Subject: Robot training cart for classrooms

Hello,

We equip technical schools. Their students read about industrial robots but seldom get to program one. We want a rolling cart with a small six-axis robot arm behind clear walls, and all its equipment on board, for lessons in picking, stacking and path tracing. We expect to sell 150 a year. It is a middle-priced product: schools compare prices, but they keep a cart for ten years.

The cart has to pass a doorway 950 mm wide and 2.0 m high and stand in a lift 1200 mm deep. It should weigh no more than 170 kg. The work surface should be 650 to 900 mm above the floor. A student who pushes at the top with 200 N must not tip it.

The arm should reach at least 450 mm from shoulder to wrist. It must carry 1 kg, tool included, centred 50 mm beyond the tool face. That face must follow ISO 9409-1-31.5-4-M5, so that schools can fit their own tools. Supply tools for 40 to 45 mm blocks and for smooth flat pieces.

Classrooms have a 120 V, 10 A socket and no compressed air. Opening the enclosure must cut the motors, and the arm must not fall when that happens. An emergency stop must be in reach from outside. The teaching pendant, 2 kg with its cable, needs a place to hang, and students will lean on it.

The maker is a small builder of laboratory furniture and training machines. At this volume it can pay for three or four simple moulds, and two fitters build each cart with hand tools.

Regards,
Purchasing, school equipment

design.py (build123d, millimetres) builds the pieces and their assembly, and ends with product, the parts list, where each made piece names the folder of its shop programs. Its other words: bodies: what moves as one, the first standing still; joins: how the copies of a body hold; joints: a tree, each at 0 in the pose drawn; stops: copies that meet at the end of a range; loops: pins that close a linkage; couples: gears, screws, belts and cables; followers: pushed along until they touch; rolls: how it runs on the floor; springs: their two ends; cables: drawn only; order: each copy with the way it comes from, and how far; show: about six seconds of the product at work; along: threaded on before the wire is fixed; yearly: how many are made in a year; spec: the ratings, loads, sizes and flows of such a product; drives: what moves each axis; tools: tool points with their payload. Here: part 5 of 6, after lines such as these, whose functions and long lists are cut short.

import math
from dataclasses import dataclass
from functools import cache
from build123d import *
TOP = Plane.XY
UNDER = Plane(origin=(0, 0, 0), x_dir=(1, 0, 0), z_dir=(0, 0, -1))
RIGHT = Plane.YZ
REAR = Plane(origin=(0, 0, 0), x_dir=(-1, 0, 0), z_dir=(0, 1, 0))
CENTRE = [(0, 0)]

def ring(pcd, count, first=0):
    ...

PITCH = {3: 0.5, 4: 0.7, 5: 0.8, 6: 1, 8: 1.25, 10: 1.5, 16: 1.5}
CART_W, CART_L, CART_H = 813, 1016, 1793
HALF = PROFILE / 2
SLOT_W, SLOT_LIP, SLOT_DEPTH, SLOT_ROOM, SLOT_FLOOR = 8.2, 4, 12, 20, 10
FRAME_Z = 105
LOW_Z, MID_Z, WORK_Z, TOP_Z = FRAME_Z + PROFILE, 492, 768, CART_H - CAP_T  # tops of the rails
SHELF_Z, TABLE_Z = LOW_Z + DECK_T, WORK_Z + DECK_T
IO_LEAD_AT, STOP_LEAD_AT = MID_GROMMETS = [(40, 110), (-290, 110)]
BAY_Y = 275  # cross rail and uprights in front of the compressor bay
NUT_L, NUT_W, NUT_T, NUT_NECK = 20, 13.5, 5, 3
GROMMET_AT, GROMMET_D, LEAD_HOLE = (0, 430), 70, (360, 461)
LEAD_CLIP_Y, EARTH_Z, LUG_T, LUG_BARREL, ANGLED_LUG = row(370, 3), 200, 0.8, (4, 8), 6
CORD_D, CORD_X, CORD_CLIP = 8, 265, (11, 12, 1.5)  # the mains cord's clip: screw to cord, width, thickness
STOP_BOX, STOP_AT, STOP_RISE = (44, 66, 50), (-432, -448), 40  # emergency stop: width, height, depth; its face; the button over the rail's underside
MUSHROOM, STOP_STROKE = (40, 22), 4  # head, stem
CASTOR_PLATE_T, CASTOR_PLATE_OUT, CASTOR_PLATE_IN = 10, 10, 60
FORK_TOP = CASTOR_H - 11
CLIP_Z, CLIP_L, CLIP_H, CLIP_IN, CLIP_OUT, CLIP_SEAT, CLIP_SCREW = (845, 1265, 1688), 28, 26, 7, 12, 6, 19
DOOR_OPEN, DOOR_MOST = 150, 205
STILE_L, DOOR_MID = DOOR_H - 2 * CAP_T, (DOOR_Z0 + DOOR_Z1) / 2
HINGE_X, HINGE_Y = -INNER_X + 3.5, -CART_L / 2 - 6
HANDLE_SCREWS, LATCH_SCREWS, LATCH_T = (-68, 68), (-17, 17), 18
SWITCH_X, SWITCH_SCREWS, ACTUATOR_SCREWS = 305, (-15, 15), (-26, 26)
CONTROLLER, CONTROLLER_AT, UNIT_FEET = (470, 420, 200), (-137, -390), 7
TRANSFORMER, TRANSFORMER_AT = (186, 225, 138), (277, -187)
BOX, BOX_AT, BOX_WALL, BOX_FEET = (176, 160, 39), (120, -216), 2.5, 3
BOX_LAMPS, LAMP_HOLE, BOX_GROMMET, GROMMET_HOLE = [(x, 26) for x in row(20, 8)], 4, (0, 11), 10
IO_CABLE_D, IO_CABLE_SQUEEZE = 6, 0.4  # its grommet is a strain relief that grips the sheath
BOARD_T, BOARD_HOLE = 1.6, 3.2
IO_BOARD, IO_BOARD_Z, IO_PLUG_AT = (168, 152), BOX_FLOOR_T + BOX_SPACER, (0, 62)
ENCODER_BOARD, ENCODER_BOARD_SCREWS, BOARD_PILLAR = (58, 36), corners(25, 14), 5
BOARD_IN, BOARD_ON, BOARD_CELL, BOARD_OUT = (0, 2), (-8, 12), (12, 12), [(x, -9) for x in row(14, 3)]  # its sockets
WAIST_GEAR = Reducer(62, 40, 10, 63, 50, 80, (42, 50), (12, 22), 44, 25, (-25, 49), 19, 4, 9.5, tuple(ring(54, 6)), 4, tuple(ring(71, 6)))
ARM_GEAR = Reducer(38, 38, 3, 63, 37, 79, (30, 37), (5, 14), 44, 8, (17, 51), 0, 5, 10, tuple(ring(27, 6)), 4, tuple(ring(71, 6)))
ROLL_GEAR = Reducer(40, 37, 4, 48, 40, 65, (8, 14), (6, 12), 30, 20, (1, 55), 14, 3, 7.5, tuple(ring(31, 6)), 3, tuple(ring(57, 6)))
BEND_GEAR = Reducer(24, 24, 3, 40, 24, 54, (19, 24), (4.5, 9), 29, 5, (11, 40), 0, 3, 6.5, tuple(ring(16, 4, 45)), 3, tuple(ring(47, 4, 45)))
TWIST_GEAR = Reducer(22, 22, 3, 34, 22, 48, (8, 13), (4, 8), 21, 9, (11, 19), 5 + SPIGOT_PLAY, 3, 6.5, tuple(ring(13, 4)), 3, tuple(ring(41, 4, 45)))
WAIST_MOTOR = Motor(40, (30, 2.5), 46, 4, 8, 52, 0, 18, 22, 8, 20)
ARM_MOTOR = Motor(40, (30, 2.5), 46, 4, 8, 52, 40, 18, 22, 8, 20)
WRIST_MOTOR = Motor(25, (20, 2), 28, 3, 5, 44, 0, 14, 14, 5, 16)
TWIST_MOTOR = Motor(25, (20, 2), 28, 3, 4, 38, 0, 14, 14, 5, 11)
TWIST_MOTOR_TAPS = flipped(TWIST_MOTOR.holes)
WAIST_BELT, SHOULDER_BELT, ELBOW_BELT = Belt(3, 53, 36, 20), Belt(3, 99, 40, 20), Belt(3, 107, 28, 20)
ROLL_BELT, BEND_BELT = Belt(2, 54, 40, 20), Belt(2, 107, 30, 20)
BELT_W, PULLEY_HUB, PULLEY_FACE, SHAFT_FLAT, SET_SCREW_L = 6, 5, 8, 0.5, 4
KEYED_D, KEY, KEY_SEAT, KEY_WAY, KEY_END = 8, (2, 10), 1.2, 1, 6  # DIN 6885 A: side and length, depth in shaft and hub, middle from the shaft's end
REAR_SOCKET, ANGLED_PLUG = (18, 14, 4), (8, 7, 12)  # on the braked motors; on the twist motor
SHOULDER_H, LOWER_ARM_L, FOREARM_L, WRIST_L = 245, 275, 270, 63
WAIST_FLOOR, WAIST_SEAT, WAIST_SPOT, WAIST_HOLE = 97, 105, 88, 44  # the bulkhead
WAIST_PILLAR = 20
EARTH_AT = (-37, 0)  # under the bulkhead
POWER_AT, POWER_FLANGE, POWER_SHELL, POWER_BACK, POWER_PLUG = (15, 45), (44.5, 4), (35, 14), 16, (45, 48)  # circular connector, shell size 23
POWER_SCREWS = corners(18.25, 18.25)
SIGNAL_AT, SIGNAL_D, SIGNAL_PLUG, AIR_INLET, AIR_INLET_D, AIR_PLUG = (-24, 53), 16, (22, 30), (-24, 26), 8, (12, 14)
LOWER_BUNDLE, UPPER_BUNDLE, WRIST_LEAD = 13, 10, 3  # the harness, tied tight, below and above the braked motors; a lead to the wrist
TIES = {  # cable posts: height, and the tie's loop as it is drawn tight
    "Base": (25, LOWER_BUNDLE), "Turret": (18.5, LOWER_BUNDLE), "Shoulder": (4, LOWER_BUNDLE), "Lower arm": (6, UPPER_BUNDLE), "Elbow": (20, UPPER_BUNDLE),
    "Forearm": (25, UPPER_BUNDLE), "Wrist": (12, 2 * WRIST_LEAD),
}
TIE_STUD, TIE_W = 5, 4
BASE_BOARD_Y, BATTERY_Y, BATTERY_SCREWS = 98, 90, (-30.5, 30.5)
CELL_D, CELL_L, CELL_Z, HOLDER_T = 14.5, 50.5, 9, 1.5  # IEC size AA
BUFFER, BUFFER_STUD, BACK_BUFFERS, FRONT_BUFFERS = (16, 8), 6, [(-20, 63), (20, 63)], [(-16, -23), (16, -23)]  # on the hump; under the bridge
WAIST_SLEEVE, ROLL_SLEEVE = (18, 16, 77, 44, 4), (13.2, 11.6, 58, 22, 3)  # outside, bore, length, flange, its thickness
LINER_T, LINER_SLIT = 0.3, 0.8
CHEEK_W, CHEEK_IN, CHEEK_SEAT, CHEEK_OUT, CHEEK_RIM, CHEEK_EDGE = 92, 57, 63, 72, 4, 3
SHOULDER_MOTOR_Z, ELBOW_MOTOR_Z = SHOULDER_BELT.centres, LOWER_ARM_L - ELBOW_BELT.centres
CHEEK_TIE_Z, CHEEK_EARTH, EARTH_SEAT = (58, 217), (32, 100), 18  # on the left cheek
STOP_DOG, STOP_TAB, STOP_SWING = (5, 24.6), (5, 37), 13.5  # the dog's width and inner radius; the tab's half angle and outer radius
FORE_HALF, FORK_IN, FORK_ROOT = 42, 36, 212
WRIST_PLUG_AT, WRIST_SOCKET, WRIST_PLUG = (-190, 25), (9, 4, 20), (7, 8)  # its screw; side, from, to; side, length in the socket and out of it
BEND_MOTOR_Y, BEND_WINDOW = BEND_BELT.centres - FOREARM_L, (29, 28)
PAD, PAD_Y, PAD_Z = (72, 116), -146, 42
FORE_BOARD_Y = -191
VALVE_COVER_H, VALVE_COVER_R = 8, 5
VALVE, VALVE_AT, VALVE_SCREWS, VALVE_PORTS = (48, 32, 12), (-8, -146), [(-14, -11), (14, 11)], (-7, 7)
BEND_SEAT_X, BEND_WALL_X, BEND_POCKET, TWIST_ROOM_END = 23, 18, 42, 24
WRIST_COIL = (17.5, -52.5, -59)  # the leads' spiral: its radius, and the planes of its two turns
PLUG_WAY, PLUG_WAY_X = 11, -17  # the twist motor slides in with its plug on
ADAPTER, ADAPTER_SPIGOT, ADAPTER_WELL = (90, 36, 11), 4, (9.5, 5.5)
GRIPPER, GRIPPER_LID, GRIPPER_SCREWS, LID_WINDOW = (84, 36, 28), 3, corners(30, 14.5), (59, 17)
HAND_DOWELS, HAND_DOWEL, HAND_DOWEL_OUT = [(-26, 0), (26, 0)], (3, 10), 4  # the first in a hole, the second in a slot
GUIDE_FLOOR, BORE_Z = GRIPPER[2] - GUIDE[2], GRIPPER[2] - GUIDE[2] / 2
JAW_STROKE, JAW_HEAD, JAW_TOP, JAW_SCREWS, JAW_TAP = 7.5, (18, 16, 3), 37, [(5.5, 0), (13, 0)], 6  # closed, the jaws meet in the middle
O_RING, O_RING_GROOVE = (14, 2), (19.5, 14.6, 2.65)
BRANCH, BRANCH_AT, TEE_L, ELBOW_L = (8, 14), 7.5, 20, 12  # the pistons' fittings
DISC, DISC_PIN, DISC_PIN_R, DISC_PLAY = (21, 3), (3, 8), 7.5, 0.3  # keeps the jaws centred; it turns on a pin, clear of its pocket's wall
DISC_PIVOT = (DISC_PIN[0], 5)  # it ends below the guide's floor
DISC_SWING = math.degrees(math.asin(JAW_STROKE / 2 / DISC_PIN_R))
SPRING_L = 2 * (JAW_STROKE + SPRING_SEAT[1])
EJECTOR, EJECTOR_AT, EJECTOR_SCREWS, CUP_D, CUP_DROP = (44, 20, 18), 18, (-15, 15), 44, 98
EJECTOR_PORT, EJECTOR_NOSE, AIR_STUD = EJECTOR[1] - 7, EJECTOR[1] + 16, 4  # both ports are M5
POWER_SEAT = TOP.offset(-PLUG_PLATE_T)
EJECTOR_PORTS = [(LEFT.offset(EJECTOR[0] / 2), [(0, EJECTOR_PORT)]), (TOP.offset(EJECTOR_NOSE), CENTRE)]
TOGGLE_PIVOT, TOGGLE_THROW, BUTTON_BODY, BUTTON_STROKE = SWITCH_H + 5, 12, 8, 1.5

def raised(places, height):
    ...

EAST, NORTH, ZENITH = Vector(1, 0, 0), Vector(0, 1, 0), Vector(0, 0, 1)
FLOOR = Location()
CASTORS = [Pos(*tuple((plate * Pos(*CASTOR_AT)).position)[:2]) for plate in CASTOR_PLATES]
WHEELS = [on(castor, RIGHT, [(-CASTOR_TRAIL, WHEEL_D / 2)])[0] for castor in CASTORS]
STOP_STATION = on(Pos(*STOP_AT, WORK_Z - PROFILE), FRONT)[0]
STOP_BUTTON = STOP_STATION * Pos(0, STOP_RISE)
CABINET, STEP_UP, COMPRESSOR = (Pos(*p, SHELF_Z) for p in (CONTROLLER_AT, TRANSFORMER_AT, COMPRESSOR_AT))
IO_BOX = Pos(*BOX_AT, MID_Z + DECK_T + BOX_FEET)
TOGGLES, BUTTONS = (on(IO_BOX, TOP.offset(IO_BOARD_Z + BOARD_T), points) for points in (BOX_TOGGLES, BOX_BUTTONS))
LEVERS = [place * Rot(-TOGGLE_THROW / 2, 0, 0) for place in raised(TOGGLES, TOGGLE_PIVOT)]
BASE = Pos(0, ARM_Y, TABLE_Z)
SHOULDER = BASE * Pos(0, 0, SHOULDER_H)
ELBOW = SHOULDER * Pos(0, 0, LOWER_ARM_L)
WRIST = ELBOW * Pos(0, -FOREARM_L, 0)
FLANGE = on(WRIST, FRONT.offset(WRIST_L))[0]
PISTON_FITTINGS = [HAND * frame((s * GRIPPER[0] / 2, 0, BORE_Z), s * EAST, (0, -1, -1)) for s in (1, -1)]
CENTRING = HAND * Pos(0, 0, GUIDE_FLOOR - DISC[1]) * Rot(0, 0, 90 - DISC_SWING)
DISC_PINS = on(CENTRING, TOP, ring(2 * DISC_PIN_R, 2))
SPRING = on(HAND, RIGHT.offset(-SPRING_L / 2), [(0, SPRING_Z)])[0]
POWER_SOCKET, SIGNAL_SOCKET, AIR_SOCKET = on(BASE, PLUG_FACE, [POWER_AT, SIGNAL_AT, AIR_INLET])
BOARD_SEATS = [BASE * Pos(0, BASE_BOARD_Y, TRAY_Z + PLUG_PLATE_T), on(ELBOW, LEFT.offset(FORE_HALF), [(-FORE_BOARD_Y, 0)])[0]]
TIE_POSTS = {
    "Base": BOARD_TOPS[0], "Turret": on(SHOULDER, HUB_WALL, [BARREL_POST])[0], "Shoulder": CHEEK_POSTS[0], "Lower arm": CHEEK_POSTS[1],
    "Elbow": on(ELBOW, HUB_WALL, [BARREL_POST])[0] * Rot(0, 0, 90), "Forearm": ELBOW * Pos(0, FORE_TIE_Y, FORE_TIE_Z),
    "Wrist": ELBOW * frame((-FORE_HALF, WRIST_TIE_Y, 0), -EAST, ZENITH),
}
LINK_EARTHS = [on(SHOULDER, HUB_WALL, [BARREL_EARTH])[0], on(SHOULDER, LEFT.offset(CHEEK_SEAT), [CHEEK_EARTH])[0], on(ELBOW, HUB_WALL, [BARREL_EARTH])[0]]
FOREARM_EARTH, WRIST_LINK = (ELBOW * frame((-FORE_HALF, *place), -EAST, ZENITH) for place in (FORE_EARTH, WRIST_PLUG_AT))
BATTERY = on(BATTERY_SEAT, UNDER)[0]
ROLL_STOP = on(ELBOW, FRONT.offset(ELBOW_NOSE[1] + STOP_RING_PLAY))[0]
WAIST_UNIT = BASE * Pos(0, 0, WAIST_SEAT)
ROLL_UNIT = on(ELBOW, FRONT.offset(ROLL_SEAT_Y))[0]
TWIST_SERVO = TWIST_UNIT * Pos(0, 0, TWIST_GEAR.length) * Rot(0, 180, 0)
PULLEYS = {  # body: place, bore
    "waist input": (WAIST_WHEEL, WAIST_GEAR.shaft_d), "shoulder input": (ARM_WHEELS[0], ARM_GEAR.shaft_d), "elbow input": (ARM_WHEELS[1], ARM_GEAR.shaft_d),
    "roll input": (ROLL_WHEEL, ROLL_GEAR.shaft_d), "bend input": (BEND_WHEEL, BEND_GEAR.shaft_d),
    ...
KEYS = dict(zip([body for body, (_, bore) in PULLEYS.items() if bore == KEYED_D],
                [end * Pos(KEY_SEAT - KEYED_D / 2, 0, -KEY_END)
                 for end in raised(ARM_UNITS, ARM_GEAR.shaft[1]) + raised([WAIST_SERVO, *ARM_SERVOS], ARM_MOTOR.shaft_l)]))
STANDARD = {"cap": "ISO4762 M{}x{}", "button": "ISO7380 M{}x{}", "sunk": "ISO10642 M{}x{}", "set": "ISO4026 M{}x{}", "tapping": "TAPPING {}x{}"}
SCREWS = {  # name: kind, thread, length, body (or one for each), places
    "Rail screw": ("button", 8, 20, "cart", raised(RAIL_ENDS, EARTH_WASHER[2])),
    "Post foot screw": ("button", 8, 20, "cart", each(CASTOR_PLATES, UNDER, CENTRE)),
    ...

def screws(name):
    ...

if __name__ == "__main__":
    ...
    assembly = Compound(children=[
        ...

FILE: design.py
        *screws("Adapter screw"),  # Adapter screw
        *screws("Gripper screw"),  # Gripper screw
        *screws("Lid screw"),  # Lid screw
        *screws("Piston set screw"),  # Piston set screw
        *screws("Ejector screw"),  # Ejector screw
        *screws("Finger screw"),  # Finger screw

        *screws("Pulley set screw"),  # Pulley set screw
    ])


# ================================================================ pieces
def copies(name, last, first=1):
    return [f"{name}-{k}" for k in range(first, last + 1)]


def made(name, material, finish, **more):
    return {name: {"folder": name.lower().replace(" ", "_"), "material": material, "finish": finish, **more}}


def bought(name, what, finish, grams, material="mild steel S235", threads=()):
    return {name: {"bought": what, "finish": finish, "material": material, **({"grams": grams} if grams else {}),
                   **({"threads": list(threads)} if threads else {})}}


def tapped(face, points, m, depth, male=False):
    return [{"male": male, "d": m, "pitch": PITCH[m], "from": list(face.from_local_coords((u, v, 0))), "to": list(face.from_local_coords((u, v, -depth)))}
            for u, v in points]


def reducer(name, gear, what, grams):
    motor_taps = tapped(TOP.offset(gear.length), TWIST_MOTOR_TAPS, TWIST_MOTOR.m, 6) if gear is TWIST_GEAR else ()
    return {**bought(f"{name} circular spline", what, "steel", round(0.52 * grams), "alloy steel 42CrMo4", motor_taps),
            **bought(f"{name} crossed roller bearing", what, "chrome", None, "bearing steel 100Cr6"),
            **bought(f"{name} flexspline", what, "blackened steel", round(0.24 * grams), "alloy steel 42CrMo4",
                     tapped(UNDER, gear.hub_holes, gear.hub_m, gear.hub_depth)),
            **bought(f"{name} wave generator", what, "steel", round(0.14 * grams), "bearing steel 100Cr6")}


def servo(name, motor, what, grams, brake_grams=0):
    return {**bought(f"{name} motor stator", what, "black paint", round(0.68 * grams), "aluminium 6063-T6", tapped(TOP, motor.taps, motor.m, motor.flange_t)),
            **bought(f"{name} motor rotor", what, "steel", round(0.24 * grams), "steel C45"),
            **bought(f"{name} motor encoder", what, "#7a1414 plastic", round(0.08 * grams), "PA6-GF30"),
            **(bought(f"{name} motor brake", what, "blackened steel", brake_grams) if brake_grams else {})}


def belt_drive(name, belt, kind, grams):
    bore = PULLEYS[f"{name.lower()} input"][1]
    return {**bought(f"{name} pulley", f"timing pulley {kind} {belt.wheel} teeth, bore {bore}" + " with keyway" * (bore == KEYED_D), "aluminium", grams, PLATE,
                     set_screw_tap(bore)),
            **bought(f"{name} belt", f"toothed belt {kind} {belt.pitch} mm pitch, {belt.teeth * belt.pitch} x {BELT_W}", "black rubber", 4, "rubber CR")}


def liner(name, size, grams):
    _, bore, length, _, back = size
    what = f"slit thin-wall PTFE tube {bore:g} x {LINER_T:g}, {length + back} long, with flared ends"
    return {f"{name} liner": {"bought": what, "finish": "white plastic", "material": "PTFE", "grams": grams, "flexible": True}}


def cable_post(name):
    height, loop = TIES[name]
    what = f"stand-off {height} mm with steel M3 stud and cable tie, drawn tight on a bundle of {loop}"
    return bought(f"{name} cable post", what, "white plastic", 1.5, "PA6", TIE_THREAD)


def set_screw_tap(bore):
    hub = bore / 2 + SET_SCREW_L - SHAFT_FLAT + 0.5
    return tapped(RIGHT.offset(hub), [(0, PULLEY_HUB / 2)], 3, hub - bore / 2)


ARM_PAINT, ARM_PLASTIC, BLUE, ANODISED = "#c3c7c9 paint", "#c3c7c9 plastic", "#1634b4 plastic", "aluminium"
EXTRUDED, CASTING, PLATE = "aluminium 6063-T6", "aluminium A356", "aluminium 6061-T6"
CASTOR = "swivel castor 75 mm, M10 stem, 80 kg"
HINGE, DOOR_LATCH, DOOR_SWITCH = "butt hinge 56 mm for slot profiles", "magnetic door latch 40 N", "coded safety interlock switch 24 V, two channels"
CABINET_UNIT = "six-axis robot controller 230 V 500 W with servo amplifiers, contactor and 24 V supply"
STEP_UP_UNIT = "step-up transformer 120 to 230 V 1000 W with fuse, switch and plug"
COMPRESSOR_UNIT = "quiet compressor 120 V 150 W, 4 l, with pressure switch, thermal cut-out and filter regulator"
VALVE_UNIT = "manifold with two 3/2 solenoid valves 24 V 1 W"
TOGGLE_UNIT, BUTTON_UNIT = "board-mounted toggle switch 28 V 2 A", "board-mounted push button switch 24 V 50 mA, spring return"
STOP_UNIT = "emergency stop button 24 V 2 A in a flanged box, latching mushroom 40, two opening contacts"
POWER_UNIT = "keyed circular socket with its plug, shell 23, 37 contacts 250 V 5 A, earth contact first"
LINK_UNIT = "keyed latching wire-to-wire socket with its plug and a screw foot, 4 contacts 250 V 3 A, earth contact first"
TIE_THREAD = tapped(TOP, CENTRE, 3, TIE_STUD, male=True)
AIR_THREAD = tapped(TOP, CENTRE, 5, AIR_STUD, male=True)
PIECES = {
    **made("Post", EXTRUDED, ANODISED),
    **made("Cross rail", EXTRUDED, ANODISED),
    **made("Side rail", EXTRUDED, ANODISED),
    **made("Bearer", EXTRUDED, ANODISED),
    **made("Upright", EXTRUDED, ANODISED),
    **made("Angle bracket", "steel DC01", "zinc steel"),
    **made("Castor plate", "mild steel S235", "zinc steel"),
    **made("Bottom shelf", "phenolic laminate", BLUE),
    **made("Middle shelf", "phenolic laminate", BLUE),
    **made("Worktop", "phenolic laminate", BLUE),
    **made("Arm plate", PLATE, "aluminium"),
    **made("Service cover", "aluminium 5052-H32", "aluminium"),
    **made("Side pane", "PC", "clear"),
    **made("Rear pane", "PC", "clear"),
    **made("Roof pane", "PC", "clear"),
    **made("Door pane", "PC", "clear"),
    **made("Post glazing strip", "rubber EPDM", "black rubber"),
    **made("Side glazing strip", "rubber EPDM", "black rubber"),
    **made("Stile glazing strip", "rubber EPDM", "black rubber"),
    **made("Rail glazing strip", "rubber EPDM", "black rubber"),
    **made("Hinge stile", EXTRUDED, ANODISED),
    **made("Latch stile", EXTRUDED, ANODISED),
    **made("Door bottom rail", EXTRUDED, ANODISED),
    **made("Door top rail", EXTRUDED, ANODISED),
    **made("Pendant hook", "mild steel S235", "grey paint"),
    **made("Hook prong", PLATE, "#1a2a66 paint"),
    **made("Block nest", "acetal (POM)", "black plastic"),
    **made("Block", "acetal (POM)", "#c4c6ea plastic"),
    **made("IO case", "ABS", "#b4b8b6 plastic"),
    **made("IO floor", "aluminium 5052-H32", "aluminium"),
    **made("IO board", "FR4", "green plastic"),
    **made("Base", CASTING, ARM_PAINT),
    **made("Turret", CASTING, ARM_PAINT),
    **made("Lower arm", CASTING, ARM_PAINT),
    **made("Elbow housing", CASTING, ARM_PAINT),
    **made("Forearm", CASTING, ARM_PAINT),
    **made("Wrist body", PLATE, ARM_PAINT),
    **made("Arm cover", "PC-ABS", ARM_PLASTIC),
    **made("Forearm cover", "PC-ABS", ARM_PLASTIC),
    **made("Valve cover", "PA12", "#dfe3e3 paint"),
    **made("Elbow cover", "aluminium 5052-H32", ARM_PAINT),
    **made("Turret cover", "aluminium 5052-H32", ARM_PAINT, folder="elbow_cover"),
    **made("Battery lid", "aluminium 5052-H32", ARM_PAINT),
    **made("Connector plate", "steel DC01", "zinc steel"),
    **made("Encoder board", "FR4", "green plastic"),
    **made("Motor plate", PLATE, "aluminium"),
    **made("Roll motor bracket", "steel DC01", "zinc steel"),
    **made("Bend motor plate", "steel DC01", "zinc steel"),
    **made("Waist sleeve", PLATE, "aluminium"),
    **made("Roll sleeve", PLATE, "aluminium"),
    **made("Waist stop pad", "rubber NBR", "black rubber"),
    **made("Roll stop ring", "structural steel S355", "zinc steel"),
    **made("Wrist lead clamp", "PA12", "white plastic"),
    **made("Trunnion", "aluminium 7075-T6", "aluminium"),
    **made("Wrist trunnion", "aluminium 7075-T6", "aluminium"),
    **made("Tool flange", "steel C45", "blackened steel"),
    **made("Tool adapter", PLATE, ANODISED),
    **made("Finger", PLATE, "#1c1c1e anodised"),
    **made("Finger pad", "rubber NBR", "black rubber"),
    **made("Gripper body", PLATE, ANODISED),
    **made("Gripper lid", PLATE, ANODISED),
    **made("Gripper jaw", "aluminium 7075-T6", "#1c1c1e anodised"),
    **made("Gripper piston", "aluminium 7075-T6", "aluminium"),
    **made("Centring disc", "steel C45", "blackened steel"),
    **made("Jaw spring", "spring steel", "steel"),
    **{name: {"bought": STANDARD[kind].format(m, length)} for name, (kind, m, length, _, _) in SCREWS.items()},
    "Shelf nut": {"bought": "ISO7040 M5"}, "Air inlet nut": {"bought": "ISO4035 M8"},
    "Foot dowel": {"bought": "ISO2338 6x24"}, "Tool dowel": {"bought": "ISO2338 5x14"},
    "Gripper dowel": {"bought": "ISO2338 {}x{}".format(*HAND_DOWEL)}, "IO floor nut": {"bought": "CLINCH M4"},
    "Wrist bearing outer": {"bought": "BEARING 6803"}, "Wrist bearing inner": {"bought": "BEARING 6803"},
    **bought("Support bearing outer", "sealed ball bearing 6806, 30 x 42 x 7", "steel", 17, "bearing steel 100Cr6"),
    **bought("Support bearing inner", "sealed ball bearing 6806, 30 x 42 x 7", "steel", 9, "bearing steel 100Cr6"),
    **bought("Slot nut", "T-slot nut, slot 8, M5, with earthing teeth", "zinc steel", 12,
             threads=tapped(TOP.offset(NUT_NECK - SLOT_LIP), CENTRE, 5, NUT_NECK + NUT_T)),
    **bought("Earthing washer", "serrated lock washer DIN 6798 A 8.4", "zinc steel", 0.7, "spring steel"),
    **bought("Post cap", "end cap for 40 x 40 round-corner profile, with a ribbed peg", "black plastic", 4, "PA6"),
    **bought("Stile cap", "end cap for 40 x 20 profile, with a ribbed peg", "black plastic", 2, "PA6"),
    **bought("Castor stem", CASTOR, "zinc steel", 70, threads=tapped(TOP.offset(FRAME_Z), CENTRE, 10, CASTOR_PLATE_T, male=True)),
    **bought("Castor fork", CASTOR, "zinc steel", 150),
    **bought("Castor wheel", CASTOR, "#85898c plastic", 110, "PP"),
    **bought("Castor pedal", CASTOR, "black plastic", 15, "PA6"),
    **bought("Worktop grommet", "rubber grommet for a 70 hole", "black rubber", 22, "rubber EPDM"),
    **bought("IO grommet", "strain relief grommet, a snap-in cable clamp for a 10 hole and a 6 mm cable", "grey plastic", 1, "PA6"),
    **bought("Shelf grommet", "rubber grommet for a 10 hole in 6 mm", "grey rubber", 1, "rubber EPDM"),
    **bought("Cable bush", "nylon snap bush for a 24 bore", "white plastic", 2, "PA6"),
    **liner("Waist", WAIST_SLEEVE, 2.7),
    **liner("Roll", ROLL_SLEEVE, 1.5),
    **bought("Wrist lead socket", LINK_UNIT, "black plastic", 2, "PA6 V0"),
    **bought("Wrist lead plug", LINK_UNIT, "black plastic", 1, "PA6 V0"),
    **bought("Cable clip", "snap-in clip for slot 8 and a 4 mm cable", "black plastic", 1, "PA6"),
    **bought("Cord clip", "P-clip cord clamp for an 8 mm cable, M5", "black plastic", 2, "PA6"),
    **{piece: entry for name in TIES for piece, entry in cable_post(name).items()},
    **bought("Pane bush", "flanged spacer bush 7 x 5, flange 20, for M5", "blackened steel", 4),
    **bought("Roof bush", "flanged spacer bush 12 x 5, flange 24, for M5", "blackened steel", 9),
    **bought("Emergency stop box", STOP_UNIT, "#e0c414 plastic", 130, "PC V0"),
    **bought("Emergency stop button", STOP_UNIT, "#c0141c plastic", 25, "PC V0"),
    **bought("Frame earth lug", "toothed earth ring terminal M5, 15 across, for 1.5 mm2", "nickel", 2, "copper"),
    **bought("Base earth lug", "toothed earth ring terminal M4 for two wires of 1.5 mm2", "nickel", 1, "copper"),
    **bought("Link earth lug", "angled toothed earth ring terminal M4 for two wires of 1.5 mm2", "nickel", 1, "copper"),
    **bought("Forearm earth lug", "toothed earth ring terminal M4 for 1.5 and 0.5 mm2", "nickel", 1, "copper"),
    **bought("Pane clip", "panel block for slot 8, M5", "black plastic", 15, "PA6-GF30", tapped(REAR.offset(CLIP_OUT), [(0, CLIP_SCREW)], 5, 7.5)),
    **bought("Hinge post leaf", HINGE, "zinc", 50, "zinc"),
    **bought("Hinge door leaf", HINGE, "zinc", 32, "zinc"),
    **bought("Door handle", "bow handle 160, M5", "black plastic", 70, "PA6-GF30", tapped(UNDER, [(0, y) for y in HANDLE_SCREWS], 5, 13)),
    **bought("Latch body", DOOR_LATCH, "black plastic", 16, "PA6-GF30"),
    **bought("Latch magnet", DOOR_LATCH, "zinc steel", 60),
    **bought("Latch keeper", "keeper for a magnetic door latch", "zinc steel", 35),
    **bought("Interlock base", DOOR_SWITCH, "black plastic", 40, "PBT-GF30"),
    **bought("Interlock head", DOOR_SWITCH, "#b01018 plastic", 45, "PBT-GF30"),
    **bought("Interlock actuator", "coded actuator for a safety interlock", "#d8dad8 plastic", 20, "PBT-GF30"),
    **bought("Controller case", CABINET_UNIT, "black paint", 18800),
    **bought("Controller front", CABINET_UNIT, "#68727a paint", 900),
    **bought("Controller screw", CABINET_UNIT, "chrome", 0.6),
    **bought("Controller breaker", CABINET_UNIT, "white plastic", 60, "PC V0"),
    **bought("Controller lever", CABINET_UNIT, "#b01018 plastic", 3, "PC V0"),
    **bought("Controller rail", CABINET_UNIT, "black plastic", 60, "PC V0"),
    **bought("Controller inlet", CABINET_UNIT, "chrome", 90, "zinc"),
    **bought("Controller connector", CABINET_UNIT, "black plastic", 30, "PC V0"),
    **bought("Controller fuse", CABINET_UNIT, "black plastic", 10, "PC V0"),
    **bought("Controller pendant plug", CABINET_UNIT, "chrome", 47, "zinc"),
    **bought("Transformer case", STEP_UP_UNIT, "#dcdedc paint", 7800),
    **bought("Transformer grip", STEP_UP_UNIT, "black plastic", 20, "ABS V0"),
    **bought("Transformer socket", STEP_UP_UNIT, "black plastic", 10, "PC V0"),
    **bought("Transformer switch", STEP_UP_UNIT, "black plastic", 12, "PC V0"),
    **bought("Transformer lamp", STEP_UP_UNIT, "#b01018 plastic", 2, "PC V0"),
    **bought("Transformer plug", STEP_UP_UNIT, "#d6c81e plastic", 70, "PA6 V0"),
    **bought("Compressor tank", COMPRESSOR_UNIT, "dark grey paint", 4200),
    **bought("Compressor pump", COMPRESSOR_UNIT, "black paint", 7400),
    **bought("Compressor regulator", COMPRESSOR_UNIT, "aluminium", 250, "zinc"),
    **bought("Toggle switch", TOGGLE_UNIT, "chrome", 3, "brass C360"),
    **bought("Toggle lever", TOGGLE_UNIT, "chrome", 1, "brass C360"),
    **bought("Push button", BUTTON_UNIT, "black plastic", 1.5, "PC"),
    **bought("Button plunger", BUTTON_UNIT, "#8c1c1c plastic", 0.5, "PC"),
    **bought("Lamp lens", "press-fit LED lens 4 mm", "#6e1420 plastic", 0.1, "PC"),
    **bought("IO spacer", "nylon spacer 6 x 3.2 x 20", "white plastic", 0.5, "PA6"),
    **bought("IO foot", "nylon spacer 12 x 4.3 x 3", "black plastic", 0.3, "PA6"),
    **bought("Power socket", POWER_UNIT, "black plastic", 45, "PA6 V0", tapped(POWER_SEAT, POWER_SCREWS, 3, POWER_FLANGE[1])),
    **bought("Power plug", POWER_UNIT, "black plastic", 65, "PA6 V0"),
    **bought("Signal socket", "keyed circular socket M16 with its plug, 19 contacts 60 V 1 A, screened", "black plastic", 35, "zinc",
             tapped(TOP, CENTRE, SIGNAL_D, 10, male=True)),
    **bought("Socket nut", "lock nut M16 x 1.5, 19 across", "nickel", 4, "brass C360", tapped(TOP.offset(4), CENTRE, SIGNAL_D, 4)),
    **bought("Air inlet", "bulkhead push-in fitting M8 for 4 mm hose", "nickel", 9, "brass C360", tapped(TOP, CENTRE, AIR_INLET_D, 10, male=True)),
    **bought("Encoder battery", "lithium battery ER6 3.6 V 2 Ah with protection, size AA", "#5a2a82 plastic", 19, "PP"),
    **bought("Battery holder", "clip holder for size AA with sprung contacts, leads and plug", "black plastic", 3, "PA6"),
    **bought("Board pillar", "hexagon pillar M3 x 5, male-female", "brass", 1, "brass C360",
             tapped(TOP, CENTRE, 3, 3.5, male=True) + tapped(TOP.offset(BOARD_PILLAR), CENTRE, 3, 4.5)),
    **bought("Waist pillar", "hexagon pillar M4 x 20, male-female", "zinc steel", 7,
             threads=tapped(TOP, CENTRE, 4, 8, male=True) + tapped(TOP.offset(WAIST_PILLAR), CENTRE, 4, 8)),
    **bought("Waist stop pin", "hardened dowel pin ISO 8734 8 x 26", "steel", 10, "bearing steel 100Cr6"),
    **bought("Roll stop pin", "hardened dowel pin ISO 8734 4 x 12", "steel", 1.2, "bearing steel 100Cr6"),
    **bought("Shoulder buffer", "urethane buffer 16 x 8, 90 Shore A, with M4 stud", "black rubber", 4, "rubber PU",
             tapped(TOP, CENTRE, 4, BUFFER_STUD, male=True)),
    **bought("Pulley key", "parallel key DIN 6885 A 2 x 2 x 10", "steel", 0.3, "steel C45"),
    **reducer("Waist", WAIST_GEAR, "hollow strain wave reducer size 17, ratio 100, with crossed roller bearing and seals", 1000),
    **reducer("Arm", ARM_GEAR, "high-torque strain wave reducer size 17, ratio 100, with crossed roller bearing and seals", 720),
    **reducer("Roll", ROLL_GEAR, "hollow strain wave reducer size 11, ratio 50, with crossed roller bearing and seals", 480),
    **reducer("Bend", BEND_GEAR, "strain wave reducer size 11, ratio 50, with crossed roller bearing and seals", 210),
    **reducer("Twist", TWIST_GEAR, "strain wave reducer size 8, ratio 50, with crossed roller bearing and seals", 130),
    **servo("Waist", WAIST_MOTOR, "AC servo motor 200 V 80 W 3000 rpm with absolute encoder", 420),
    **servo("Arm", ARM_MOTOR, "AC servo motor 200 V 80 W 3000 rpm with absolute encoder and 24 V brake 0.32 N m", 420, 280),
    **servo("Wrist", WRIST_MOTOR, "AC servo motor 200 V 30 W 3000 rpm with absolute encoder", 190),
    **servo("Twist", TWIST_MOTOR, "AC servo motor 200 V 20 W 3000 rpm with absolute encoder", 150),
    **bought("Large motor pulley", "timing pulley HTD 3M 20 teeth, bore 8 with keyway", "aluminium", 7, PLATE, set_screw_tap(ARM_MOTOR.shaft_d)),
    **bought("Small motor pulley", "timing pulley GT2 20 teeth, bore 5", "aluminium", 4, PLATE, set_screw_tap(WRIST_MOTOR.shaft_d)),
    **belt_drive("Waist", WAIST_BELT, "HTD 3M", 14),
    **belt_drive("Shoulder", SHOULDER_BELT, "HTD 3M", 24),
    **belt_drive("Elbow", ELBOW_BELT, "HTD 3M", 12),
    **belt_drive("Roll", ROLL_BELT, "GT2", 8),
    **belt_drive("Bend", BEND_BELT, "GT2", 7),
    **bought("Valve manifold", VALVE_UNIT, "#d0d2cc plastic", 45, "PBT-GF30"),
    **bought("Valve fitting", VALVE_UNIT, "#b8501a plastic", 3, "PBT-GF30"),
    **bought("Gripper tee fitting", "swivelling push-in tee fitting M5 for 4 mm hose", "black plastic", 5, "brass C360", AIR_THREAD),
    **bought("Gripper elbow fitting", "swivelling push-in elbow fitting M5 for 4 mm hose", "black plastic", 4, "brass C360", AIR_THREAD),
    "Piston seal": {"bought": "ORING {}x{}".format(*O_RING)}, "Disc pin": {"bought": "ISO2338 {}x{}".format(*DISC_PIN)},
    "Disc pivot": {"bought": "ISO2338 {}x{}".format(*DISC_PIVOT)},
    **bought("Vacuum ejector", "air-driven venturi vacuum ejector 6 bar, 12 l/min, with silencer", "aluminium", 45, PLATE,
             [thread for port in EJECTOR_PORTS for thread in tapped(*port, 5, AIR_STUD + 1)]),
    **bought("Ejector fitting", "long push-in fitting M5 for 4 mm hose", "#3c5a8c plastic", 5, "brass C360", AIR_THREAD),
    **bought("Cup holder", "suction cup holder M5", "black paint", 9, PLATE, AIR_THREAD),
    **bought("Suction cup", "bellows suction cup 44 mm", "black rubber", 14, "rubber NBR"),
}


# ================================================================ bodies and joints
def gear_unit(name, k=1):
    return [f"{name} {part}-{k}" for part in ("circular spline", "crossed roller bearing", "flexspline", "wave generator")]


def motor_unit(name, k=1):
    return [f"{name} motor {part}-{k}" for part in ("rotor", "stator", "encoder", "brake") if part != "brake" or name == "Arm"]


CASTOR_NAMES = ["front left", "front right", "rear right", "rear left"]
BODIES = {
    "cart": [],
    "door": ["Hinge stile-1", "Latch stile-1", *copies("Stile cap", 4), "Door bottom rail-1", "Door top rail-1", "Door pane-1",
             *copies("Stile glazing strip", 2), *copies("Rail glazing strip", 2),
             *copies("Hinge door leaf", 4), "Door handle-1", "Latch body-1", "Latch magnet-1", "Interlock actuator-1"],
    **{f"{name} castor": [f"Castor fork-{k}"] + [f"Castor pedal-{k}"] * (k < 3) for k, name in enumerate(CASTOR_NAMES, 1)},
    **{f"{name} wheel": [f"Castor wheel-{k}"] for k, name in enumerate(CASTOR_NAMES, 1)},
    "turret": ["Turret-1", "Waist sleeve-1", "Waist stop pin-1", *copies("Shoulder buffer", 2), *gear_unit("Waist")[:2], "Arm flexspline-1",
               "Support bearing outer-1", "Turret cover-1", "Waist liner-1", "Turret cable post-1", "Link earth lug-1"],
    "lower arm": ["Lower arm-1", *copies("Arm cover", 2), *copies("Trunnion", 2), *copies("Cable bush", 2), *copies("Support bearing inner", 2),
                  "Shoulder cable post-1", "Lower arm cable post-1", "Link earth lug-2", *copies("Motor plate", 3, 2), *copies("Shoulder buffer", 4, 3),
                  *gear_unit("Arm", 1)[:2], *gear_unit("Arm", 2)[:2], *motor_unit("Arm", 1)[1:], *motor_unit("Arm", 2)[1:], "Shoulder belt-1", "Elbow belt-1"],
    "elbow": ["Elbow housing-1", "Elbow cover-1", "Roll sleeve-1", "Arm flexspline-2", "Support bearing outer-2", "Roll flexspline-1",
              "Roll liner-1", "Roll stop pin-1", "Elbow cable post-1", "Link earth lug-3"],
    "stop ring": ["Roll stop ring-1"],
    "forearm": ["Forearm-1", *copies("Forearm cover", 2), "Valve cover-1", "Valve manifold-1", *copies("Valve fitting", 2), "Roll motor bracket-1",
                "Bend motor plate-1", "Wrist trunnion-1", "Wrist lead socket-1", "Wrist lead plug-1", "Forearm earth lug-1",
                "Wrist bearing inner-1", *gear_unit("Roll")[:2], *gear_unit("Bend")[:2], *motor_unit("Wrist", 1)[1:], *motor_unit("Wrist", 2)[1:],
                "Roll belt-1", "Bend belt-1",
                "Encoder board-2", *copies("Board pillar", 8, 5), "Forearm cable post-1", "Wrist cable post-1"],
    "wrist": ["Wrist body-1", "Wrist lead clamp-1", "Wrist bearing outer-1", "Bend flexspline-1", *gear_unit("Twist")[:2], *motor_unit("Twist")[1:]],
    "flange": ["Tool flange-1", "Twist flexspline-1", "Tool adapter-1", "Tool dowel-1", "Gripper body-1", "Gripper lid-1", *copies("Gripper piston", 2),
               *copies("Piston seal", 2), *copies("Gripper dowel", 2), "Disc pivot-1", "Gripper tee fitting-1", "Gripper elbow fitting-1",
               "Jaw spring-1", "Vacuum ejector-1", "Ejector fitting-1", "Cup holder-1", "Suction cup-1"],
    "centring disc": ["Centring disc-1", *copies("Disc pin", 2)],
    "right jaw": ["Gripper jaw-1", "Finger-1", "Finger pad-1"],
    "left jaw": ["Gripper jaw-2", "Finger-2", "Finger pad-2"],
    "twist rotor": ["Twist motor rotor-1", "Twist wave generator-1"],
    "stop button": ["Emergency stop button-1"],
    **{f"toggle {k}": [f"Toggle lever-{k}"] for k, _ in enumerate(TOGGLES, 1)},
    **{f"button {k}": [f"Button plunger-{k}"] for k, _ in enumerate(BUTTONS, 1)},
}
BELTED = {  # axis: the body that carries the belt, reducer, motor, motor pulley, reducer ratio
    "waist": ("cart", gear_unit("Waist"), motor_unit("Waist"), "Large motor pulley-1", 101),
    "shoulder": ("lower arm", gear_unit("Arm", 1), motor_unit("Arm", 1), "Large motor pulley-2", 100),
    "elbow": ("lower arm", gear_unit("Arm", 2), motor_unit("Arm", 2), "Large motor pulley-3", 100),
    "roll": ("forearm", gear_unit("Roll"), motor_unit("Wrist", 1), "Small motor pulley-1", 50),
    "bend": ("forearm", gear_unit("Bend"), motor_unit("Wrist", 2), "Small motor pulley-2", -50),
}
for axis_name, (_, gear_parts, motor_parts, pinion, _) in BELTED.items():
    BODIES[f"{axis_name} input"] = [gear_parts[3], f"{axis_name.capitalize()} pulley-1"]
    BODIES[f"{axis_name} rotor"] = [motor_parts[0], pinion]
for number, carrier in enumerate(KEYS, 1):
    BODIES[carrier].append(f"Pulley key-{number}")
for screw_name, (_, _, _, carriers, screw_places) in SCREWS.items():
    for number, carrier in enumerate([carriers] * len(screw_places) if isinstance(carriers, str) else carriers, 1):
        BODIES[carrier].append(f"{screw_name}-{number}")


def joint(name, parent, child, place, limits=None, kind="hinge", axis=None, **more):
    return {"name": name, "type": kind, "on": parent, "moves": child, "at": list(place.position), "axis": list(axis or place.z_axis.direction),
            **({"range": limits} if limits else {}), **more}


# These are the arm's own ranges. In the cart, the controller's limits keep it off the panes, the tool off the forearm and the hoses
# from winding up round the wrist
JOINTS = [
    joint("waist axis", "cart", "turret", WAIST_UNIT, [-160, 160]),
    joint("shoulder axis", "turret", "lower arm", SHOULDER, [-90, 110], axis=EAST),
    # The last 15 degrees downward are free only with the forearm upright: when it is rolled, the controller stops the elbow at -35.
    joint("elbow axis", "lower arm", "elbow", ELBOW, [-50, 205], axis=-EAST),
    joint("roll axis", "elbow", "forearm", ROLL_UNIT, [-180, 180]),
    joint("stop ring", "forearm", "stop ring", ROLL_STOP, [-STOP_SWING, STOP_SWING]),
    joint("bend axis", "forearm", "wrist", WRIST, [-130, 130], axis=-EAST),
    joint("twist axis", "wrist", "flange", FLANGE, [-360, 360]),
    joint("grip", "flange", "left jaw", SPRING, [0, JAW_STROKE], "slide"),
    joint("right jaw", "flange", "right jaw", SPRING, None, "slide", -EAST),
    joint("centring disc", "flange", "centring disc", CENTRING, [0, 2 * DISC_SWING]),
    # Open, the door swings freely; shut, its magnet holds it.
    joint("door", "cart", "door", Pos(HINGE_X, HINGE_Y, DOOR_MID), [DOOR_OPEN - DOOR_MOST, DOOR_OPEN], holds_by="hand"),
    joint("twist rotor", "wrist", "twist rotor", TWIST_SERVO),
    *[joint(body, BELTED[body.split()[0]][0], body, place) for body, (place, _) in PULLEYS.items()],
    *[joint(f"{name} swivel", "cart", f"{name} castor", place * Pos(0, 0, FORK_TOP - 2)) for name, place in zip(CASTOR_NAMES, CASTORS)],
    *[joint(f"{name} wheel", f"{name} castor", f"{name} wheel", place) for name, place in zip(CASTOR_NAMES, WHEELS)],
    *[joint(f"toggle {k}", "cart", f"toggle {k}", place, [0, TOGGLE_THROW], axis=EAST, holds_by=[f"Toggle lever-{k}", f"Toggle switch-{k}"])
      for k, place in enumerate(LEVERS, 1)],
    # A spring inside each button returns it
    *[joint(f"button {k}", "cart", f"button {k}", place, [-BUTTON_STROKE, 0], "slide", holds_by=[f"Button plunger-{k}", f"Push button-{k}"])
      for k, place in enumerate(BUTTONS, 1)],
    joint("emergency stop", "cart", "stop button", STOP_BUTTON, [-STOP_STROKE, 0], "slide", holds_by=["Emergency stop button-1", "Emergency stop box-1"]),
]
COUPLES = [{"follows": "twist rotor", "drive": "twist axis", "ratio": -50, "between": ["Twist wave generator-1", "Twist flexspline-1"], "unit": True}]
for axis_name, (_, gear_parts, _, pinion, ratio) in BELTED.items():
    COUPLES += [{"follows": f"{axis_name} input", "drive": f"{axis_name} axis", "ratio": ratio,
                 "between": [gear_parts[3], gear_parts[0 if axis_name == "waist" else 2]], "unit": True},
                {"follows": f"{axis_name} rotor", "drive": f"{axis_name} input", "between": [pinion, f"{axis_name.capitalize()} pulley-1"],
                 "belt": f"{axis_name.capitalize()} belt-1"}]
LOOPS = [{"between": [jaw, "centring disc"], "type": "slot", "at": list(pin.position), "axis": list(pin.z_axis.direction), "along": list(ZENITH)}
         for jaw, pin in zip(("right jaw", "left jaw"), DISC_PINS)]
FOLLOWERS = [{"joint": "stop ring", "between": ["Roll stop ring-1", "Roll stop pin-1"], "pushed": True}]
SPRINGS = [{"copy": "Jaw spring-1", "from": ["left jaw", list(SPRING.position)], "to": ["right jaw", list(raised([SPRING], SPRING_L)[0].position)]}]


def drive(name, motor, rated, peak, speed, brake=False):
    return {"joint": f"{name} axis", "by": [motor[1], motor[0]], "rated": rated, "peak": peak, "speed": speed, "brake": brake}


DRIVES = [  # rated: motor torque x ratio x 0.7, or the reducer's limit where that is lower; at top speed the motors run at up to 5000 rpm
    drive("waist", motor_unit("Waist"), 30, 54, 160),
    drive("shoulder", motor_unit("Arm", 1), 35, 70, 130, True),
    drive("elbow", motor_unit("Arm", 2), 24, 70, 200, True),
    drive("roll", motor_unit("Wrist", 1), 3.5, 8.3, 300),
    drive("bend", motor_unit("Wrist", 2), 3.5, 8.3, 400),
    drive("twist", motor_unit("Twist"), 1.8, 3.3, 500),
    # For each jaw: its own 18 bore at 6 bar gives 153 N, less 8 for the seal and 30 (shut) to 14 (open) for the spring.
    {"joint": "grip", "by": ["Gripper jaw-2", "Gripper piston-2"], "rated": 115, "peak": 130, "speed": 150},
]


# ================================================================ cables and hoses
def cable(d, *stations, finish="black rubber", radius=0):
    """Runs straight from station to station (body, point). Corners take a little over three diameters, or `radius` where there is room."""
    points = [Vector(point) for _, point in stations]
    runs = [b - a for a, b in zip(points, points[1:])]
    through = [(stations[0][0], points[0], runs[0])]
    for (body, _), point, before, after in zip(stations[1:], points[1:], runs, runs[1:]):
        turn = math.tan(math.radians(before.get_angle(after)) / 2)
        reach = max(3.1 * d * turn, min(radius * turn, 0.48 * before.length, 0.48 * after.length))
        through += [(body, point - before.normalized() * reach, before),
                    (body, point + after.normalized() * reach, after)] if reach > 0.3 else [(body, point, before)]
    through.append((stations[-1][0], points[-1], runs[-1]))
    return {"d": d, "finish": finish,
            "through": [[body, [round(v, 2) for v in point], [round(v, 3) for v in way.normalized()]] for body, point, way in through]}


def via(body, place, *points):
    return [(body, (place * Pos(*point)).position) for point in points]


def in_lane(stations, across, up):
    """The stations of one lead that keeps its place in a bundle, which starts towards -y or straight up."""
    points = [Vector(point) for _, point in stations]
    ways = [(b - a).normalized() for a, b in zip(points, points[1:])]
    side = ZENITH.cross(ways[0]).normalized() if abs(ways[0].Z) < 0.9 else EAST
    aside, lead = across * side + up * ways[0].cross(side), []
    for (body, _), point, before, after in zip(stations, points, ways[:1] + ways, ways + ways[-1:]):
        mitre = aside.dot(after) / (1 + before.dot(after))
        lead.append((body, point + aside - before * mitre))
        aside -= (before + after) * mitre
    return lead


def tied(body, name, *steps):
    """Stations on the line through a post's tie."""
    height, loop = TIES[name]
    return via(body, TIE_POSTS[name], *[(0, step, height + loop / 2) for step in steps])


# Inside the arm each lead is a set of loose ETFE cores in braided sleeving. The bundle is tied tight on both sides of every axis, so that each loop keeps its
# own slack, and the leads to a motor branch off between two ties of one link. Where it twists, it runs in PTFE liners and nylon bushes.
LOWER_RUN = [*tied("cart", "Base", 11, -8), *via("cart", BASE, (-33, 50, 45), (-33, -16, 34), (-16, -37, 28), (14, -33, 24), (0, 0, 30)),
             *tied("turret", "Turret", -26, 32), *via("turret", SHOULDER, (-34, 0, -2)),
             *tied("lower arm", "Shoulder", -60, 10)]
UPPER_RUN = [*tied("lower arm", "Lower arm", -20, -6, LOWER_ARM_L - CHEEK_TIE_Z[1]), *via("elbow", ELBOW, (-32, 0, 0), (-29, -14, 30), (-14, 19, 27)),
             *tied("elbow", "Elbow", 23, -12), *via("elbow", ELBOW, (0, -32, 0), (0, -40, 0)), *tied("forearm", "Forearm", -2)]
BELOW_TURRET_TIE, BEHIND_ELBOW_TIE = 7, 6  # stations of those runs
LOWER_LANES = {"shoulder motor": (-2, 4), "elbow motor": (-2.5, 0.1), "shoulder encoder": (1.3, 4.8), "elbow encoder": (-3.9, -3.1), "air": (1.2, 1.4),
               "trunk": (-1.1, -4.6), "valves": (4.7, 1.6), "roll": (4.8, -1.4), "bend": (3.2, -3.8), "twist": (0.8, -2.1), "earth in": (-4.7, 2.6),
               "earth out": (3.7, 3.9)}
UPPER_LANES = {"air": (2.9, 0.2), "trunk": (-0.9, 3.1), "valves": (1.8, -3), "roll": (-2.6, -2.1), "bend": (-3.3, 0.7), "twist": (-0.5, -0.1),
               "earth in": (-0.7, -3.8), "earth out": (2.2, 3.2)}


def off_base_board(socket, rise):
    return via("cart", BOARD_SEATS[0] * Pos(*socket, BOARD_PILLAR + BOARD_T), (0, 0, 0.4), (0, 0, rise))


def off_power_socket(k):
    u, v = ring(20, 8)[k]
    return via("cart", POWER_SOCKET, (u, v, -POWER_BACK))


def lower(lane):
    return in_lane(LOWER_RUN, *LOWER_LANES[lane])


def upper(lane):
    return in_lane(UPPER_RUN, *UPPER_LANES[lane])


def to_forearm(lane):
    return lower(lane) + upper(lane)


def in_forearm(*points):
    return via("forearm", ELBOW, *points)


def round_wrist(side):
    """From the forearm's last tie through a spiral of one and three quarter turns, which opens to radius 22 and closes to 14.5, and the wrist's clamp to the plug."""
    (radius, inner, outer), aside = WRIST_COIL, side * WRIST_LEAD / 2
    octagon = ring(2 * radius / math.cos(math.pi / 8), 8, 112.5) * 2
    spiral = [((outer if k < 7 else inner) - aside, y, -z) for k, (y, z) in enumerate(octagon[:12])]
    out = radius + WRIST_LEAD
    return [*[(body, point - aside * EAST) for body, point in tied("forearm", "Wrist", 8, -7)],
            *via("forearm", WRIST, (outer - aside, out + 4, -radius), *spiral, (inner - aside, out, out - 1), (inner - aside, out, 0), (inner - aside, -aside, 0)),
            *via("wrist", WRIST, (PLUG_WAY_X + aside, -aside, 0), (PLUG_WAY_X + aside, TWIST_ROOM_END - 1 - ANGLED_PLUG[2], 0))]


def to_battery(side):
    """One of its two leads, from the board's socket to an end of the holder; it is long enough to lay the lid beside its window."""
    end = CELL_L / 2 + HOLDER_T
    return (off_base_board((BOARD_CELL[0] + side, BOARD_CELL[1]), 7)
            + via("cart", BASE, (37 + side, 110, 18), (37 + side, 72, 18), (37 + side, 72, 62), *[(-end - 5, 72, 62)] * (side < 0), (side * (end + 5), BATTERY_Y, 62))
            + via("cart", BATTERY, (side * (end + 5), 0, CELL_Z), (side * end, 0, CELL_Z)))


def to_arm_motor(lane, z):
    run = lower(lane)
    x, y, _ = run[-1][1] - SHOULDER.position
    return run + via("lower arm", SHOULDER, (x, y, z), (CHEEK_SEAT - ARM_MOTOR.length - REAR_SOCKET[2], y, z))


def into_lug(body, k, side, rise=8):
    return via(body, LINK_EARTHS[k], *[(side * 0.9, ANGLED_LUG, LUG_BARREL[1] + step) for step in (rise, 0)])


def beyond_tie(run, station, reach):
    """A run up to the station before a tie, and on along its lane."""
    (body, start), (_, end) = run[station : station + 2]
    return run[: station + 1] + [(body, start + (end - start).normalized() * reach)]


def to_base(lane, start_z, socket, plug_l, rise_x):
    """From the controller's front, along its right side, under the compressor and up through the worktop."""
    lie, front, plug = SHELF_Z + 6, CONTROLLER_AT[1] - 3, (socket * Pos(0, 0, plug_l)).position
    return via("cart", FLOOR, (-80, front, start_z), (-80, -432 - lane, start_z), (-80, -432 - lane, lie), (128 + lane, -432 - lane, lie),
               (128 + lane, 458, lie), (128 + lane, 458, 520), (rise_x, GROMMET_AT[1] + 8, 660), (rise_x, GROMMET_AT[1] + 8, plug.Z), plug)

def tool_hose(port, lane, end, out):
    """From a valve, back over the forearm's left edge and in a free loop round the wrist."""
    y, z = VALVE_AT[1] + port, PAD_Z + VALVE_COVER_H + VALVE[2] / 2
    return (via("forearm", ELBOW, (32, y, z), (46 + lane, y, z), (46 + lane, -112 + lane, z), (-40 - lane, -112 + lane, z), (-42 - lane, -225, 46),
                (-44 - lane, -318 + lane, 42), (out, -330 + lane, 40))
            + via("flange", FLANGE, (out, end[1], end[2]), end))


CABINET_BACK = CONTROLLER_AT[1] + CONTROLLER[1] - 2
STEP_UP_BACK, CORD_Z, EARTH_WIRE = TRANSFORMER_AT[1] + TRANSFORMER[1], SHELF_Z + CORD_D / 2 + CORD_CLIP[2], "#8fb52a plastic"
BOND_D, FORE_LUG_END, SOCKET_MIDDLE = 2.2, (4 + 1 + LUG_BARREL[1], LUG_BARREL[0] / 2 + 0.2), WRIST_SOCKET[0] / 2
STOP_LEAD_Y, STOP_LEAD_Z = STOP_AT[1] + STOP_BOX[2] + 14, WORK_Z - HALF
FORE_BOARD_TOP, VALVE_UNDER = -FORE_HALF - BOARD_PILLAR - BOARD_T - 4.5, PAD_Z + VALVE_COVER_H
ROLL_SOCKET_X, BEND_SOCKET_Y = ROLL_BELT.centres - WRIST_MOTOR.side / 2, BEND_MOTOR_Y + WRIST_MOTOR.side / 2
ENCODER_SOCKETS = [(FORE_BOARD_TOP, FORE_BOARD_Y - u, v) for u, v in BOARD_OUT]
# 120 V 10 A: mains cord to the transformer, which passes it on to the compressor (1.3 A).
# 230 V 2.2 A: yellow plug to the controller's inlet and breaker.
# 200 V, three phases: one amplifier of the controller for each of the six motors, behind its contactor; 1 A and 3 A peak for the 80 W motors (0.25 mm2 cores),
#   0.4 A and 1.2 A peak for the three wrist motors (0.14 mm2). By the power cable to the base's 37-way socket (18 phases, 4 brake and 3 valve wires, the six
#   motors' earth cores and the arm's earth, each on a contact of its own), and from there by a lead of its own to each motor. The twist motor's lead parts at a
#   plug on the forearm, so every lead that passes the roll belt can be unplugged there, and the two that flex at the wrist are changed by themselves.
# 24 V 2 A from the controller: two brakes (0.25 A each, in their motors' leads), two valves (valve lead), interlock, emergency stop and I/O box.
# 5 V 0.6 A from the controller: six encoders, by the signal cable, the 19-way socket (15 wires), the base board, the wrist signal trunk and the forearm board.
#   The encoders' leads are screened and carry nothing else, and neither base plug fits the other's socket.
# 3.6 V from the battery under its lid: keeps the encoders' counts while the controller is off.
# The two channels of the emergency stop and the two of the door's interlock go to the controller's safety inputs: each drops the contactor and sets the brakes.
# Earth: by their cords to transformer, controller and compressor; by a wire to the frame, whose profiles are bonded by the toothed washers, the toothed slot
#   nuts and their bare end threads. By the power cable to the base's lug, and in 1.5 mm2 of fine strands from lug to lug on bare seats of turret, lower arm,
#   elbow and forearm; in 0.5 mm2 through the wrist lead's plug to the twist motor, which is screwed to the wrist body. From the socket to the wrist that is
#   0.04 ohm of wire, and under 0.1 with its joints.
# Air, 6 bar: regulator, base inlet, through the arm to the valves, then to the ejector and to both of the gripper's pistons.
CABLES = {
    # The mains cord is drawn as far as the shelf's edge, without its free length and earthed plug
    "mains cord": cable(CORD_D, *via("cart", FLOOR, (300, STEP_UP_BACK, 215), (300, 90, 215), (300, 90, CORD_Z), (CORD_X, 230, CORD_Z),
                                     (CORD_X, CART_L / 2 - 4, CORD_Z))),
    "compressor cord": cable(7, *via("cart", FLOOR, (240, STEP_UP_BACK, 240), (240, 150, 240)), *via("cart", COMPRESSOR, (-15, -142, 219), (-15, -65, 219))),
    "controller cord": cable(7,
                             *via("cart", FLOOR, (-251, -433, 187), (-251, -433, SHELF_Z + 4), (-130, -456, SHELF_Z + 4), (152, -456, SHELF_Z + 4),
                                  (152, -280, SHELF_Z + 4), (243, -280, SHELF_Z + 4), (243, -280, 208), (243, -249, 208))),
    "power cable": cable(12, *to_base(0, 252, POWER_SOCKET, POWER_PLUG[1], -POWER_AT[0])),
    "signal cable": cable(10, *to_base(12, 279, SIGNAL_SOCKET, SIGNAL_PLUG[1], 6)),
    "air supply": cable(4, *via("cart", COMPRESSOR, (96, 50, 223), (96, 68, 223), (96, 68, 370)),
                        *via("cart", FLOOR, (15, GROMMET_AT[1] - 8, 690), (15, GROMMET_AT[1] - 8, TABLE_Z + AIR_INLET[1])),
                        *via("cart", AIR_SOCKET, (0, 0, AIR_PLUG[1]))),
    "emergency stop lead": cable(4, *via("cart", STOP_STATION, (0, 12, -STOP_BOX[2])),
                                 *via("cart", FLOOR, (STOP_AT[0], STOP_LEAD_Y, 740), (STOP_AT[0], STOP_LEAD_Y, 714), (-LEAD_HOLE[0], STOP_LEAD_Y, 714),
                                      (-LEAD_HOLE[0], STOP_LEAD_Y, STOP_LEAD_Z), (-LEAD_HOLE[0], 75, STOP_LEAD_Z), (*STOP_LEAD_AT, 650), (*STOP_LEAD_AT, 338),
                                      (STOP_LEAD_AT[0], CABINET_BACK, 338))),
    "interlock lead": cable(4,
                            *via("cart", FLOOR, (SWITCH_X + 28, -455, 1737), (LEAD_HOLE[0], -455, 1737), (LEAD_HOLE[0], -420, TOP_Z - HALF),
                                 (*LEAD_HOLE, TOP_Z - HALF), (*LEAD_HOLE, 700), (0, 200, 640), (0, 200, 320), (0, CABINET_BACK, 320))),
    "I/O cable": cable(IO_CABLE_D, *via("cart", IO_BOX, (*IO_PLUG_AT, BOX_GROMMET[1]), (0, 111, BOX_GROMMET[1])),
                       *via("cart", FLOOR, (BOX_AT[0] - 10, -50, 502), (62, 20, 502), (40, 70, 524), (*IO_LEAD_AT, 524), (*IO_LEAD_AT, 300),
                            (40, CABINET_BACK, 300)), finish="grey rubber"),
    "frame earth": cable(3, *via("cart", FLOOR, (324, STEP_UP_BACK, 175), (324, 70, SHELF_Z + 2), (324, 200, SHELF_Z + 2), (324, 235, EARTH_Z),
                                 (324, BAY_Y - 16, EARTH_Z)), finish=EARTH_WIRE),
    "arm earth": cable(BOND_D, *off_power_socket(2), *via("cart", BASE, (-15, 94, 55), (-31, 60, 62), (-31, -24, 62), (-31, -24, 94),
                                                           (EARTH_AT[0] + 1, -13, WAIST_FLOOR - 2.2)), finish=EARTH_WIRE),
    "turret earth": cable(BOND_D, *via("cart", BASE, (EARTH_AT[0] - 1, -13, WAIST_FLOOR - 2.2), (-35, -24, 94), (-35, -24, 62), (-38, 60, 62), (-38, 104, 62), (-30, 104, 46)),
                          *beyond_tie(lower("earth in"), BELOW_TURRET_TIE, 44), *into_lug("turret", 0, -1)[1:], finish=EARTH_WIRE),
    "lower arm earth": cable(BOND_D, *into_lug("turret", 0, 1)[::-1], *via("turret", SHOULDER, (9, -20, 12), (9, -20, -32)),
                             *lower("earth out")[BELOW_TURRET_TIE:], *into_lug("lower arm", 1, -1), finish=EARTH_WIRE),
    "elbow earth": cable(BOND_D, *into_lug("lower arm", 1, 1)[::-1], *beyond_tie(upper("earth in"), BEHIND_ELBOW_TIE, 40),
                         *via("elbow", ELBOW, (9, -17, 12)), *into_lug("elbow", 2, 1), finish=EARTH_WIRE),
    "forearm earth": cable(BOND_D, *into_lug("elbow", 2, -1)[::-1], *via("elbow", ELBOW, (9, 17, 12)), *upper("earth out")[BEHIND_ELBOW_TIE:],
                           *in_forearm((-4, -134, -6), (-45, -134, -12), (-45, -150, -25)), *via("forearm", FOREARM_EARTH, (-0.8, *FORE_LUG_END)),
                           finish=EARTH_WIRE),
    "wrist earth": cable(1.6, *via("forearm", FOREARM_EARTH, (1.1, *FORE_LUG_END)), *in_forearm((-44, -186, -24), (-57, -186, -24), (-57, -193, 19), (-49.5, -193, 27.5)),
                         *via("forearm", WRIST_LINK, (2.5, WRIST_SOCKET[1], 7.5)), finish=EARTH_WIRE),
    "waist motor": cable(4, *off_power_socket(6), *via("cart", BASE, (-15, 94, 32), (-15, 70, 32), (-38, 62, 26), (-38, 33, 10), (-WAIST_MOTOR.side / 2, 33, 10))),
    "waist encoder": cable(3, *off_base_board(BOARD_OUT[0], 14), *via("cart", BASE, (-16, 72, 25), (-31, 62, 22), (-31, 41, 15), (-WAIST_MOTOR.side / 2, 41, 15))),
    "base board feed": cable(4, *off_base_board(BOARD_IN, 12), *via("cart", BASE, (12, 92, 32), (-SIGNAL_AT[0], 92, SIGNAL_AT[1])),
                             *via("cart", SIGNAL_SOCKET, (0, 0, -10))),
    "battery plus": cable(1.2, *to_battery(-1), finish="red plastic"),
    "battery minus": cable(1.2, *to_battery(1)),
    "shoulder motor and brake": cable(4, *off_power_socket(1), *to_arm_motor("shoulder motor", SHOULDER_MOTOR_Z - 3)),
    "elbow motor and brake": cable(4, *off_power_socket(3), *to_arm_motor("elbow motor", ELBOW_MOTOR_Z - 3)),
    "shoulder encoder": cable(3, *off_base_board(BOARD_OUT[1], 18), *to_arm_motor("shoulder encoder", SHOULDER_MOTOR_Z + 3)),
    "elbow encoder": cable(3, *off_base_board(BOARD_OUT[2], 18), *to_arm_motor("elbow encoder", ELBOW_MOTOR_Z + 3)),
    "wrist signal trunk": cable(3.5, *off_base_board(BOARD_ON, 9), *to_forearm("trunk"),
                                *in_forearm((-3, -140, 2), (FORE_BOARD_TOP, -140, 2), (FORE_BOARD_TOP, FORE_BOARD_Y + 3, 2))),
    "arm air line": cable(4, *via("cart", AIR_SOCKET, (0, 0, -10)), *via("cart", BASE, (-AIR_INLET[0], 98, 34)), *to_forearm("air"),
                          *in_forearm((0, VALVE_AT[1] + 4, 3), (0, VALVE_AT[1] + 4, VALVE_UNDER)), finish="blue plastic"),
    "valve lead": cable(3, *off_power_socket(0), *to_forearm("valves"), *in_forearm((0, VALVE_AT[1] - 4, 3), (0, VALVE_AT[1] - 4, VALVE_UNDER))),
    "roll motor": cable(3, *off_power_socket(4), *to_forearm("roll"), *in_forearm((-2, -158, 2.5), (ROLL_SOCKET_X, -158, 2.5))),
    "bend motor": cable(3, *off_power_socket(5), *to_forearm("bend"), *in_forearm((-6, -160, -3), (-6, BEND_SOCKET_Y, -3))),
    "twist motor": cable(3, *off_power_socket(7), *to_forearm("twist"), *in_forearm((-3, -137, 8), (-48, -137, 8), (-46.5, -148, WRIST_PLUG_AT[1])),
                         *via("forearm", WRIST_LINK, (0, WRIST_SOCKET[2] + WRIST_PLUG[1], SOCKET_MIDDLE))),
    "twist motor at the wrist": cable(WRIST_LEAD, *via("forearm", WRIST_LINK, (-1.5, WRIST_SOCKET[1], 5.5), (-1.5, -6, 5.5)), *in_forearm((-58.5, -208, 12)),
                                      *round_wrist(1), radius=WRIST_COIL[0]),
    "roll encoder": cable(3, *in_forearm(ENCODER_SOCKETS[0], (FORE_BOARD_TOP, -143, -9), (-24, -143, -9), (-10, -164, 2.5), (ROLL_SOCKET_X, -164, 2.5))),
    "bend encoder": cable(3, *in_forearm(ENCODER_SOCKETS[1], (FORE_BOARD_TOP, -143, -14), (-12, -143, -14), (-12, -162, -3), (-12, BEND_SOCKET_Y, -3))),
    "twist encoder": cable(WRIST_LEAD, *in_forearm(ENCODER_SOCKETS[2]), *round_wrist(-1), radius=WRIST_COIL[0]),
    "gripper hose": cable(4, *tool_hose(VALVE_PORTS[1], 0, (-GRIPPER[0] / 2 - TEE_L, 0, ADAPTER[2] + BORE_Z), -128), radius=40),
    "piston hose": cable(4, *via("flange", PISTON_FITTINGS[1], (BRANCH[1], 0, BRANCH_AT), (33, 0, BRANCH_AT)),
                         *via("flange", PISTON_FITTINGS[0], (33, 0, BRANCH_AT), (BRANCH[1], 0, BRANCH_AT))),
    "ejector hose": cable(4, *tool_hose(VALVE_PORTS[0], 5, (-EJECTOR[0] / 2 - 20, -GRIPPER[1] / 2 - EJECTOR_PORT, ADAPTER[2] + EJECTOR_AT), -144), radius=40),
}


# ================================================================ order of assembly
def put(names, way=None, travel=60):
    return {"put": [names] if isinstance(names, str) else list(names), **({"from": [round(v, 6) for v in way], "travel": travel} if way else {})}


def group(name, *steps):
    return {"group": name, "steps": list(steps)}


def screwed(name, last=None, first=1, travel=0):
    """One step for each way that these screws come from."""
    _, _, length, _, places = SCREWS[name]
    ways = {}
    for k in range(first, (last or len(places)) + 1):
        ways.setdefault(tuple(round(v, 6) for v in places[k - 1].z_axis.direction), []).append(f"{name}-{k}")
    return [put(names, Vector(way), travel or length + 2) for way, names in ways.items()]
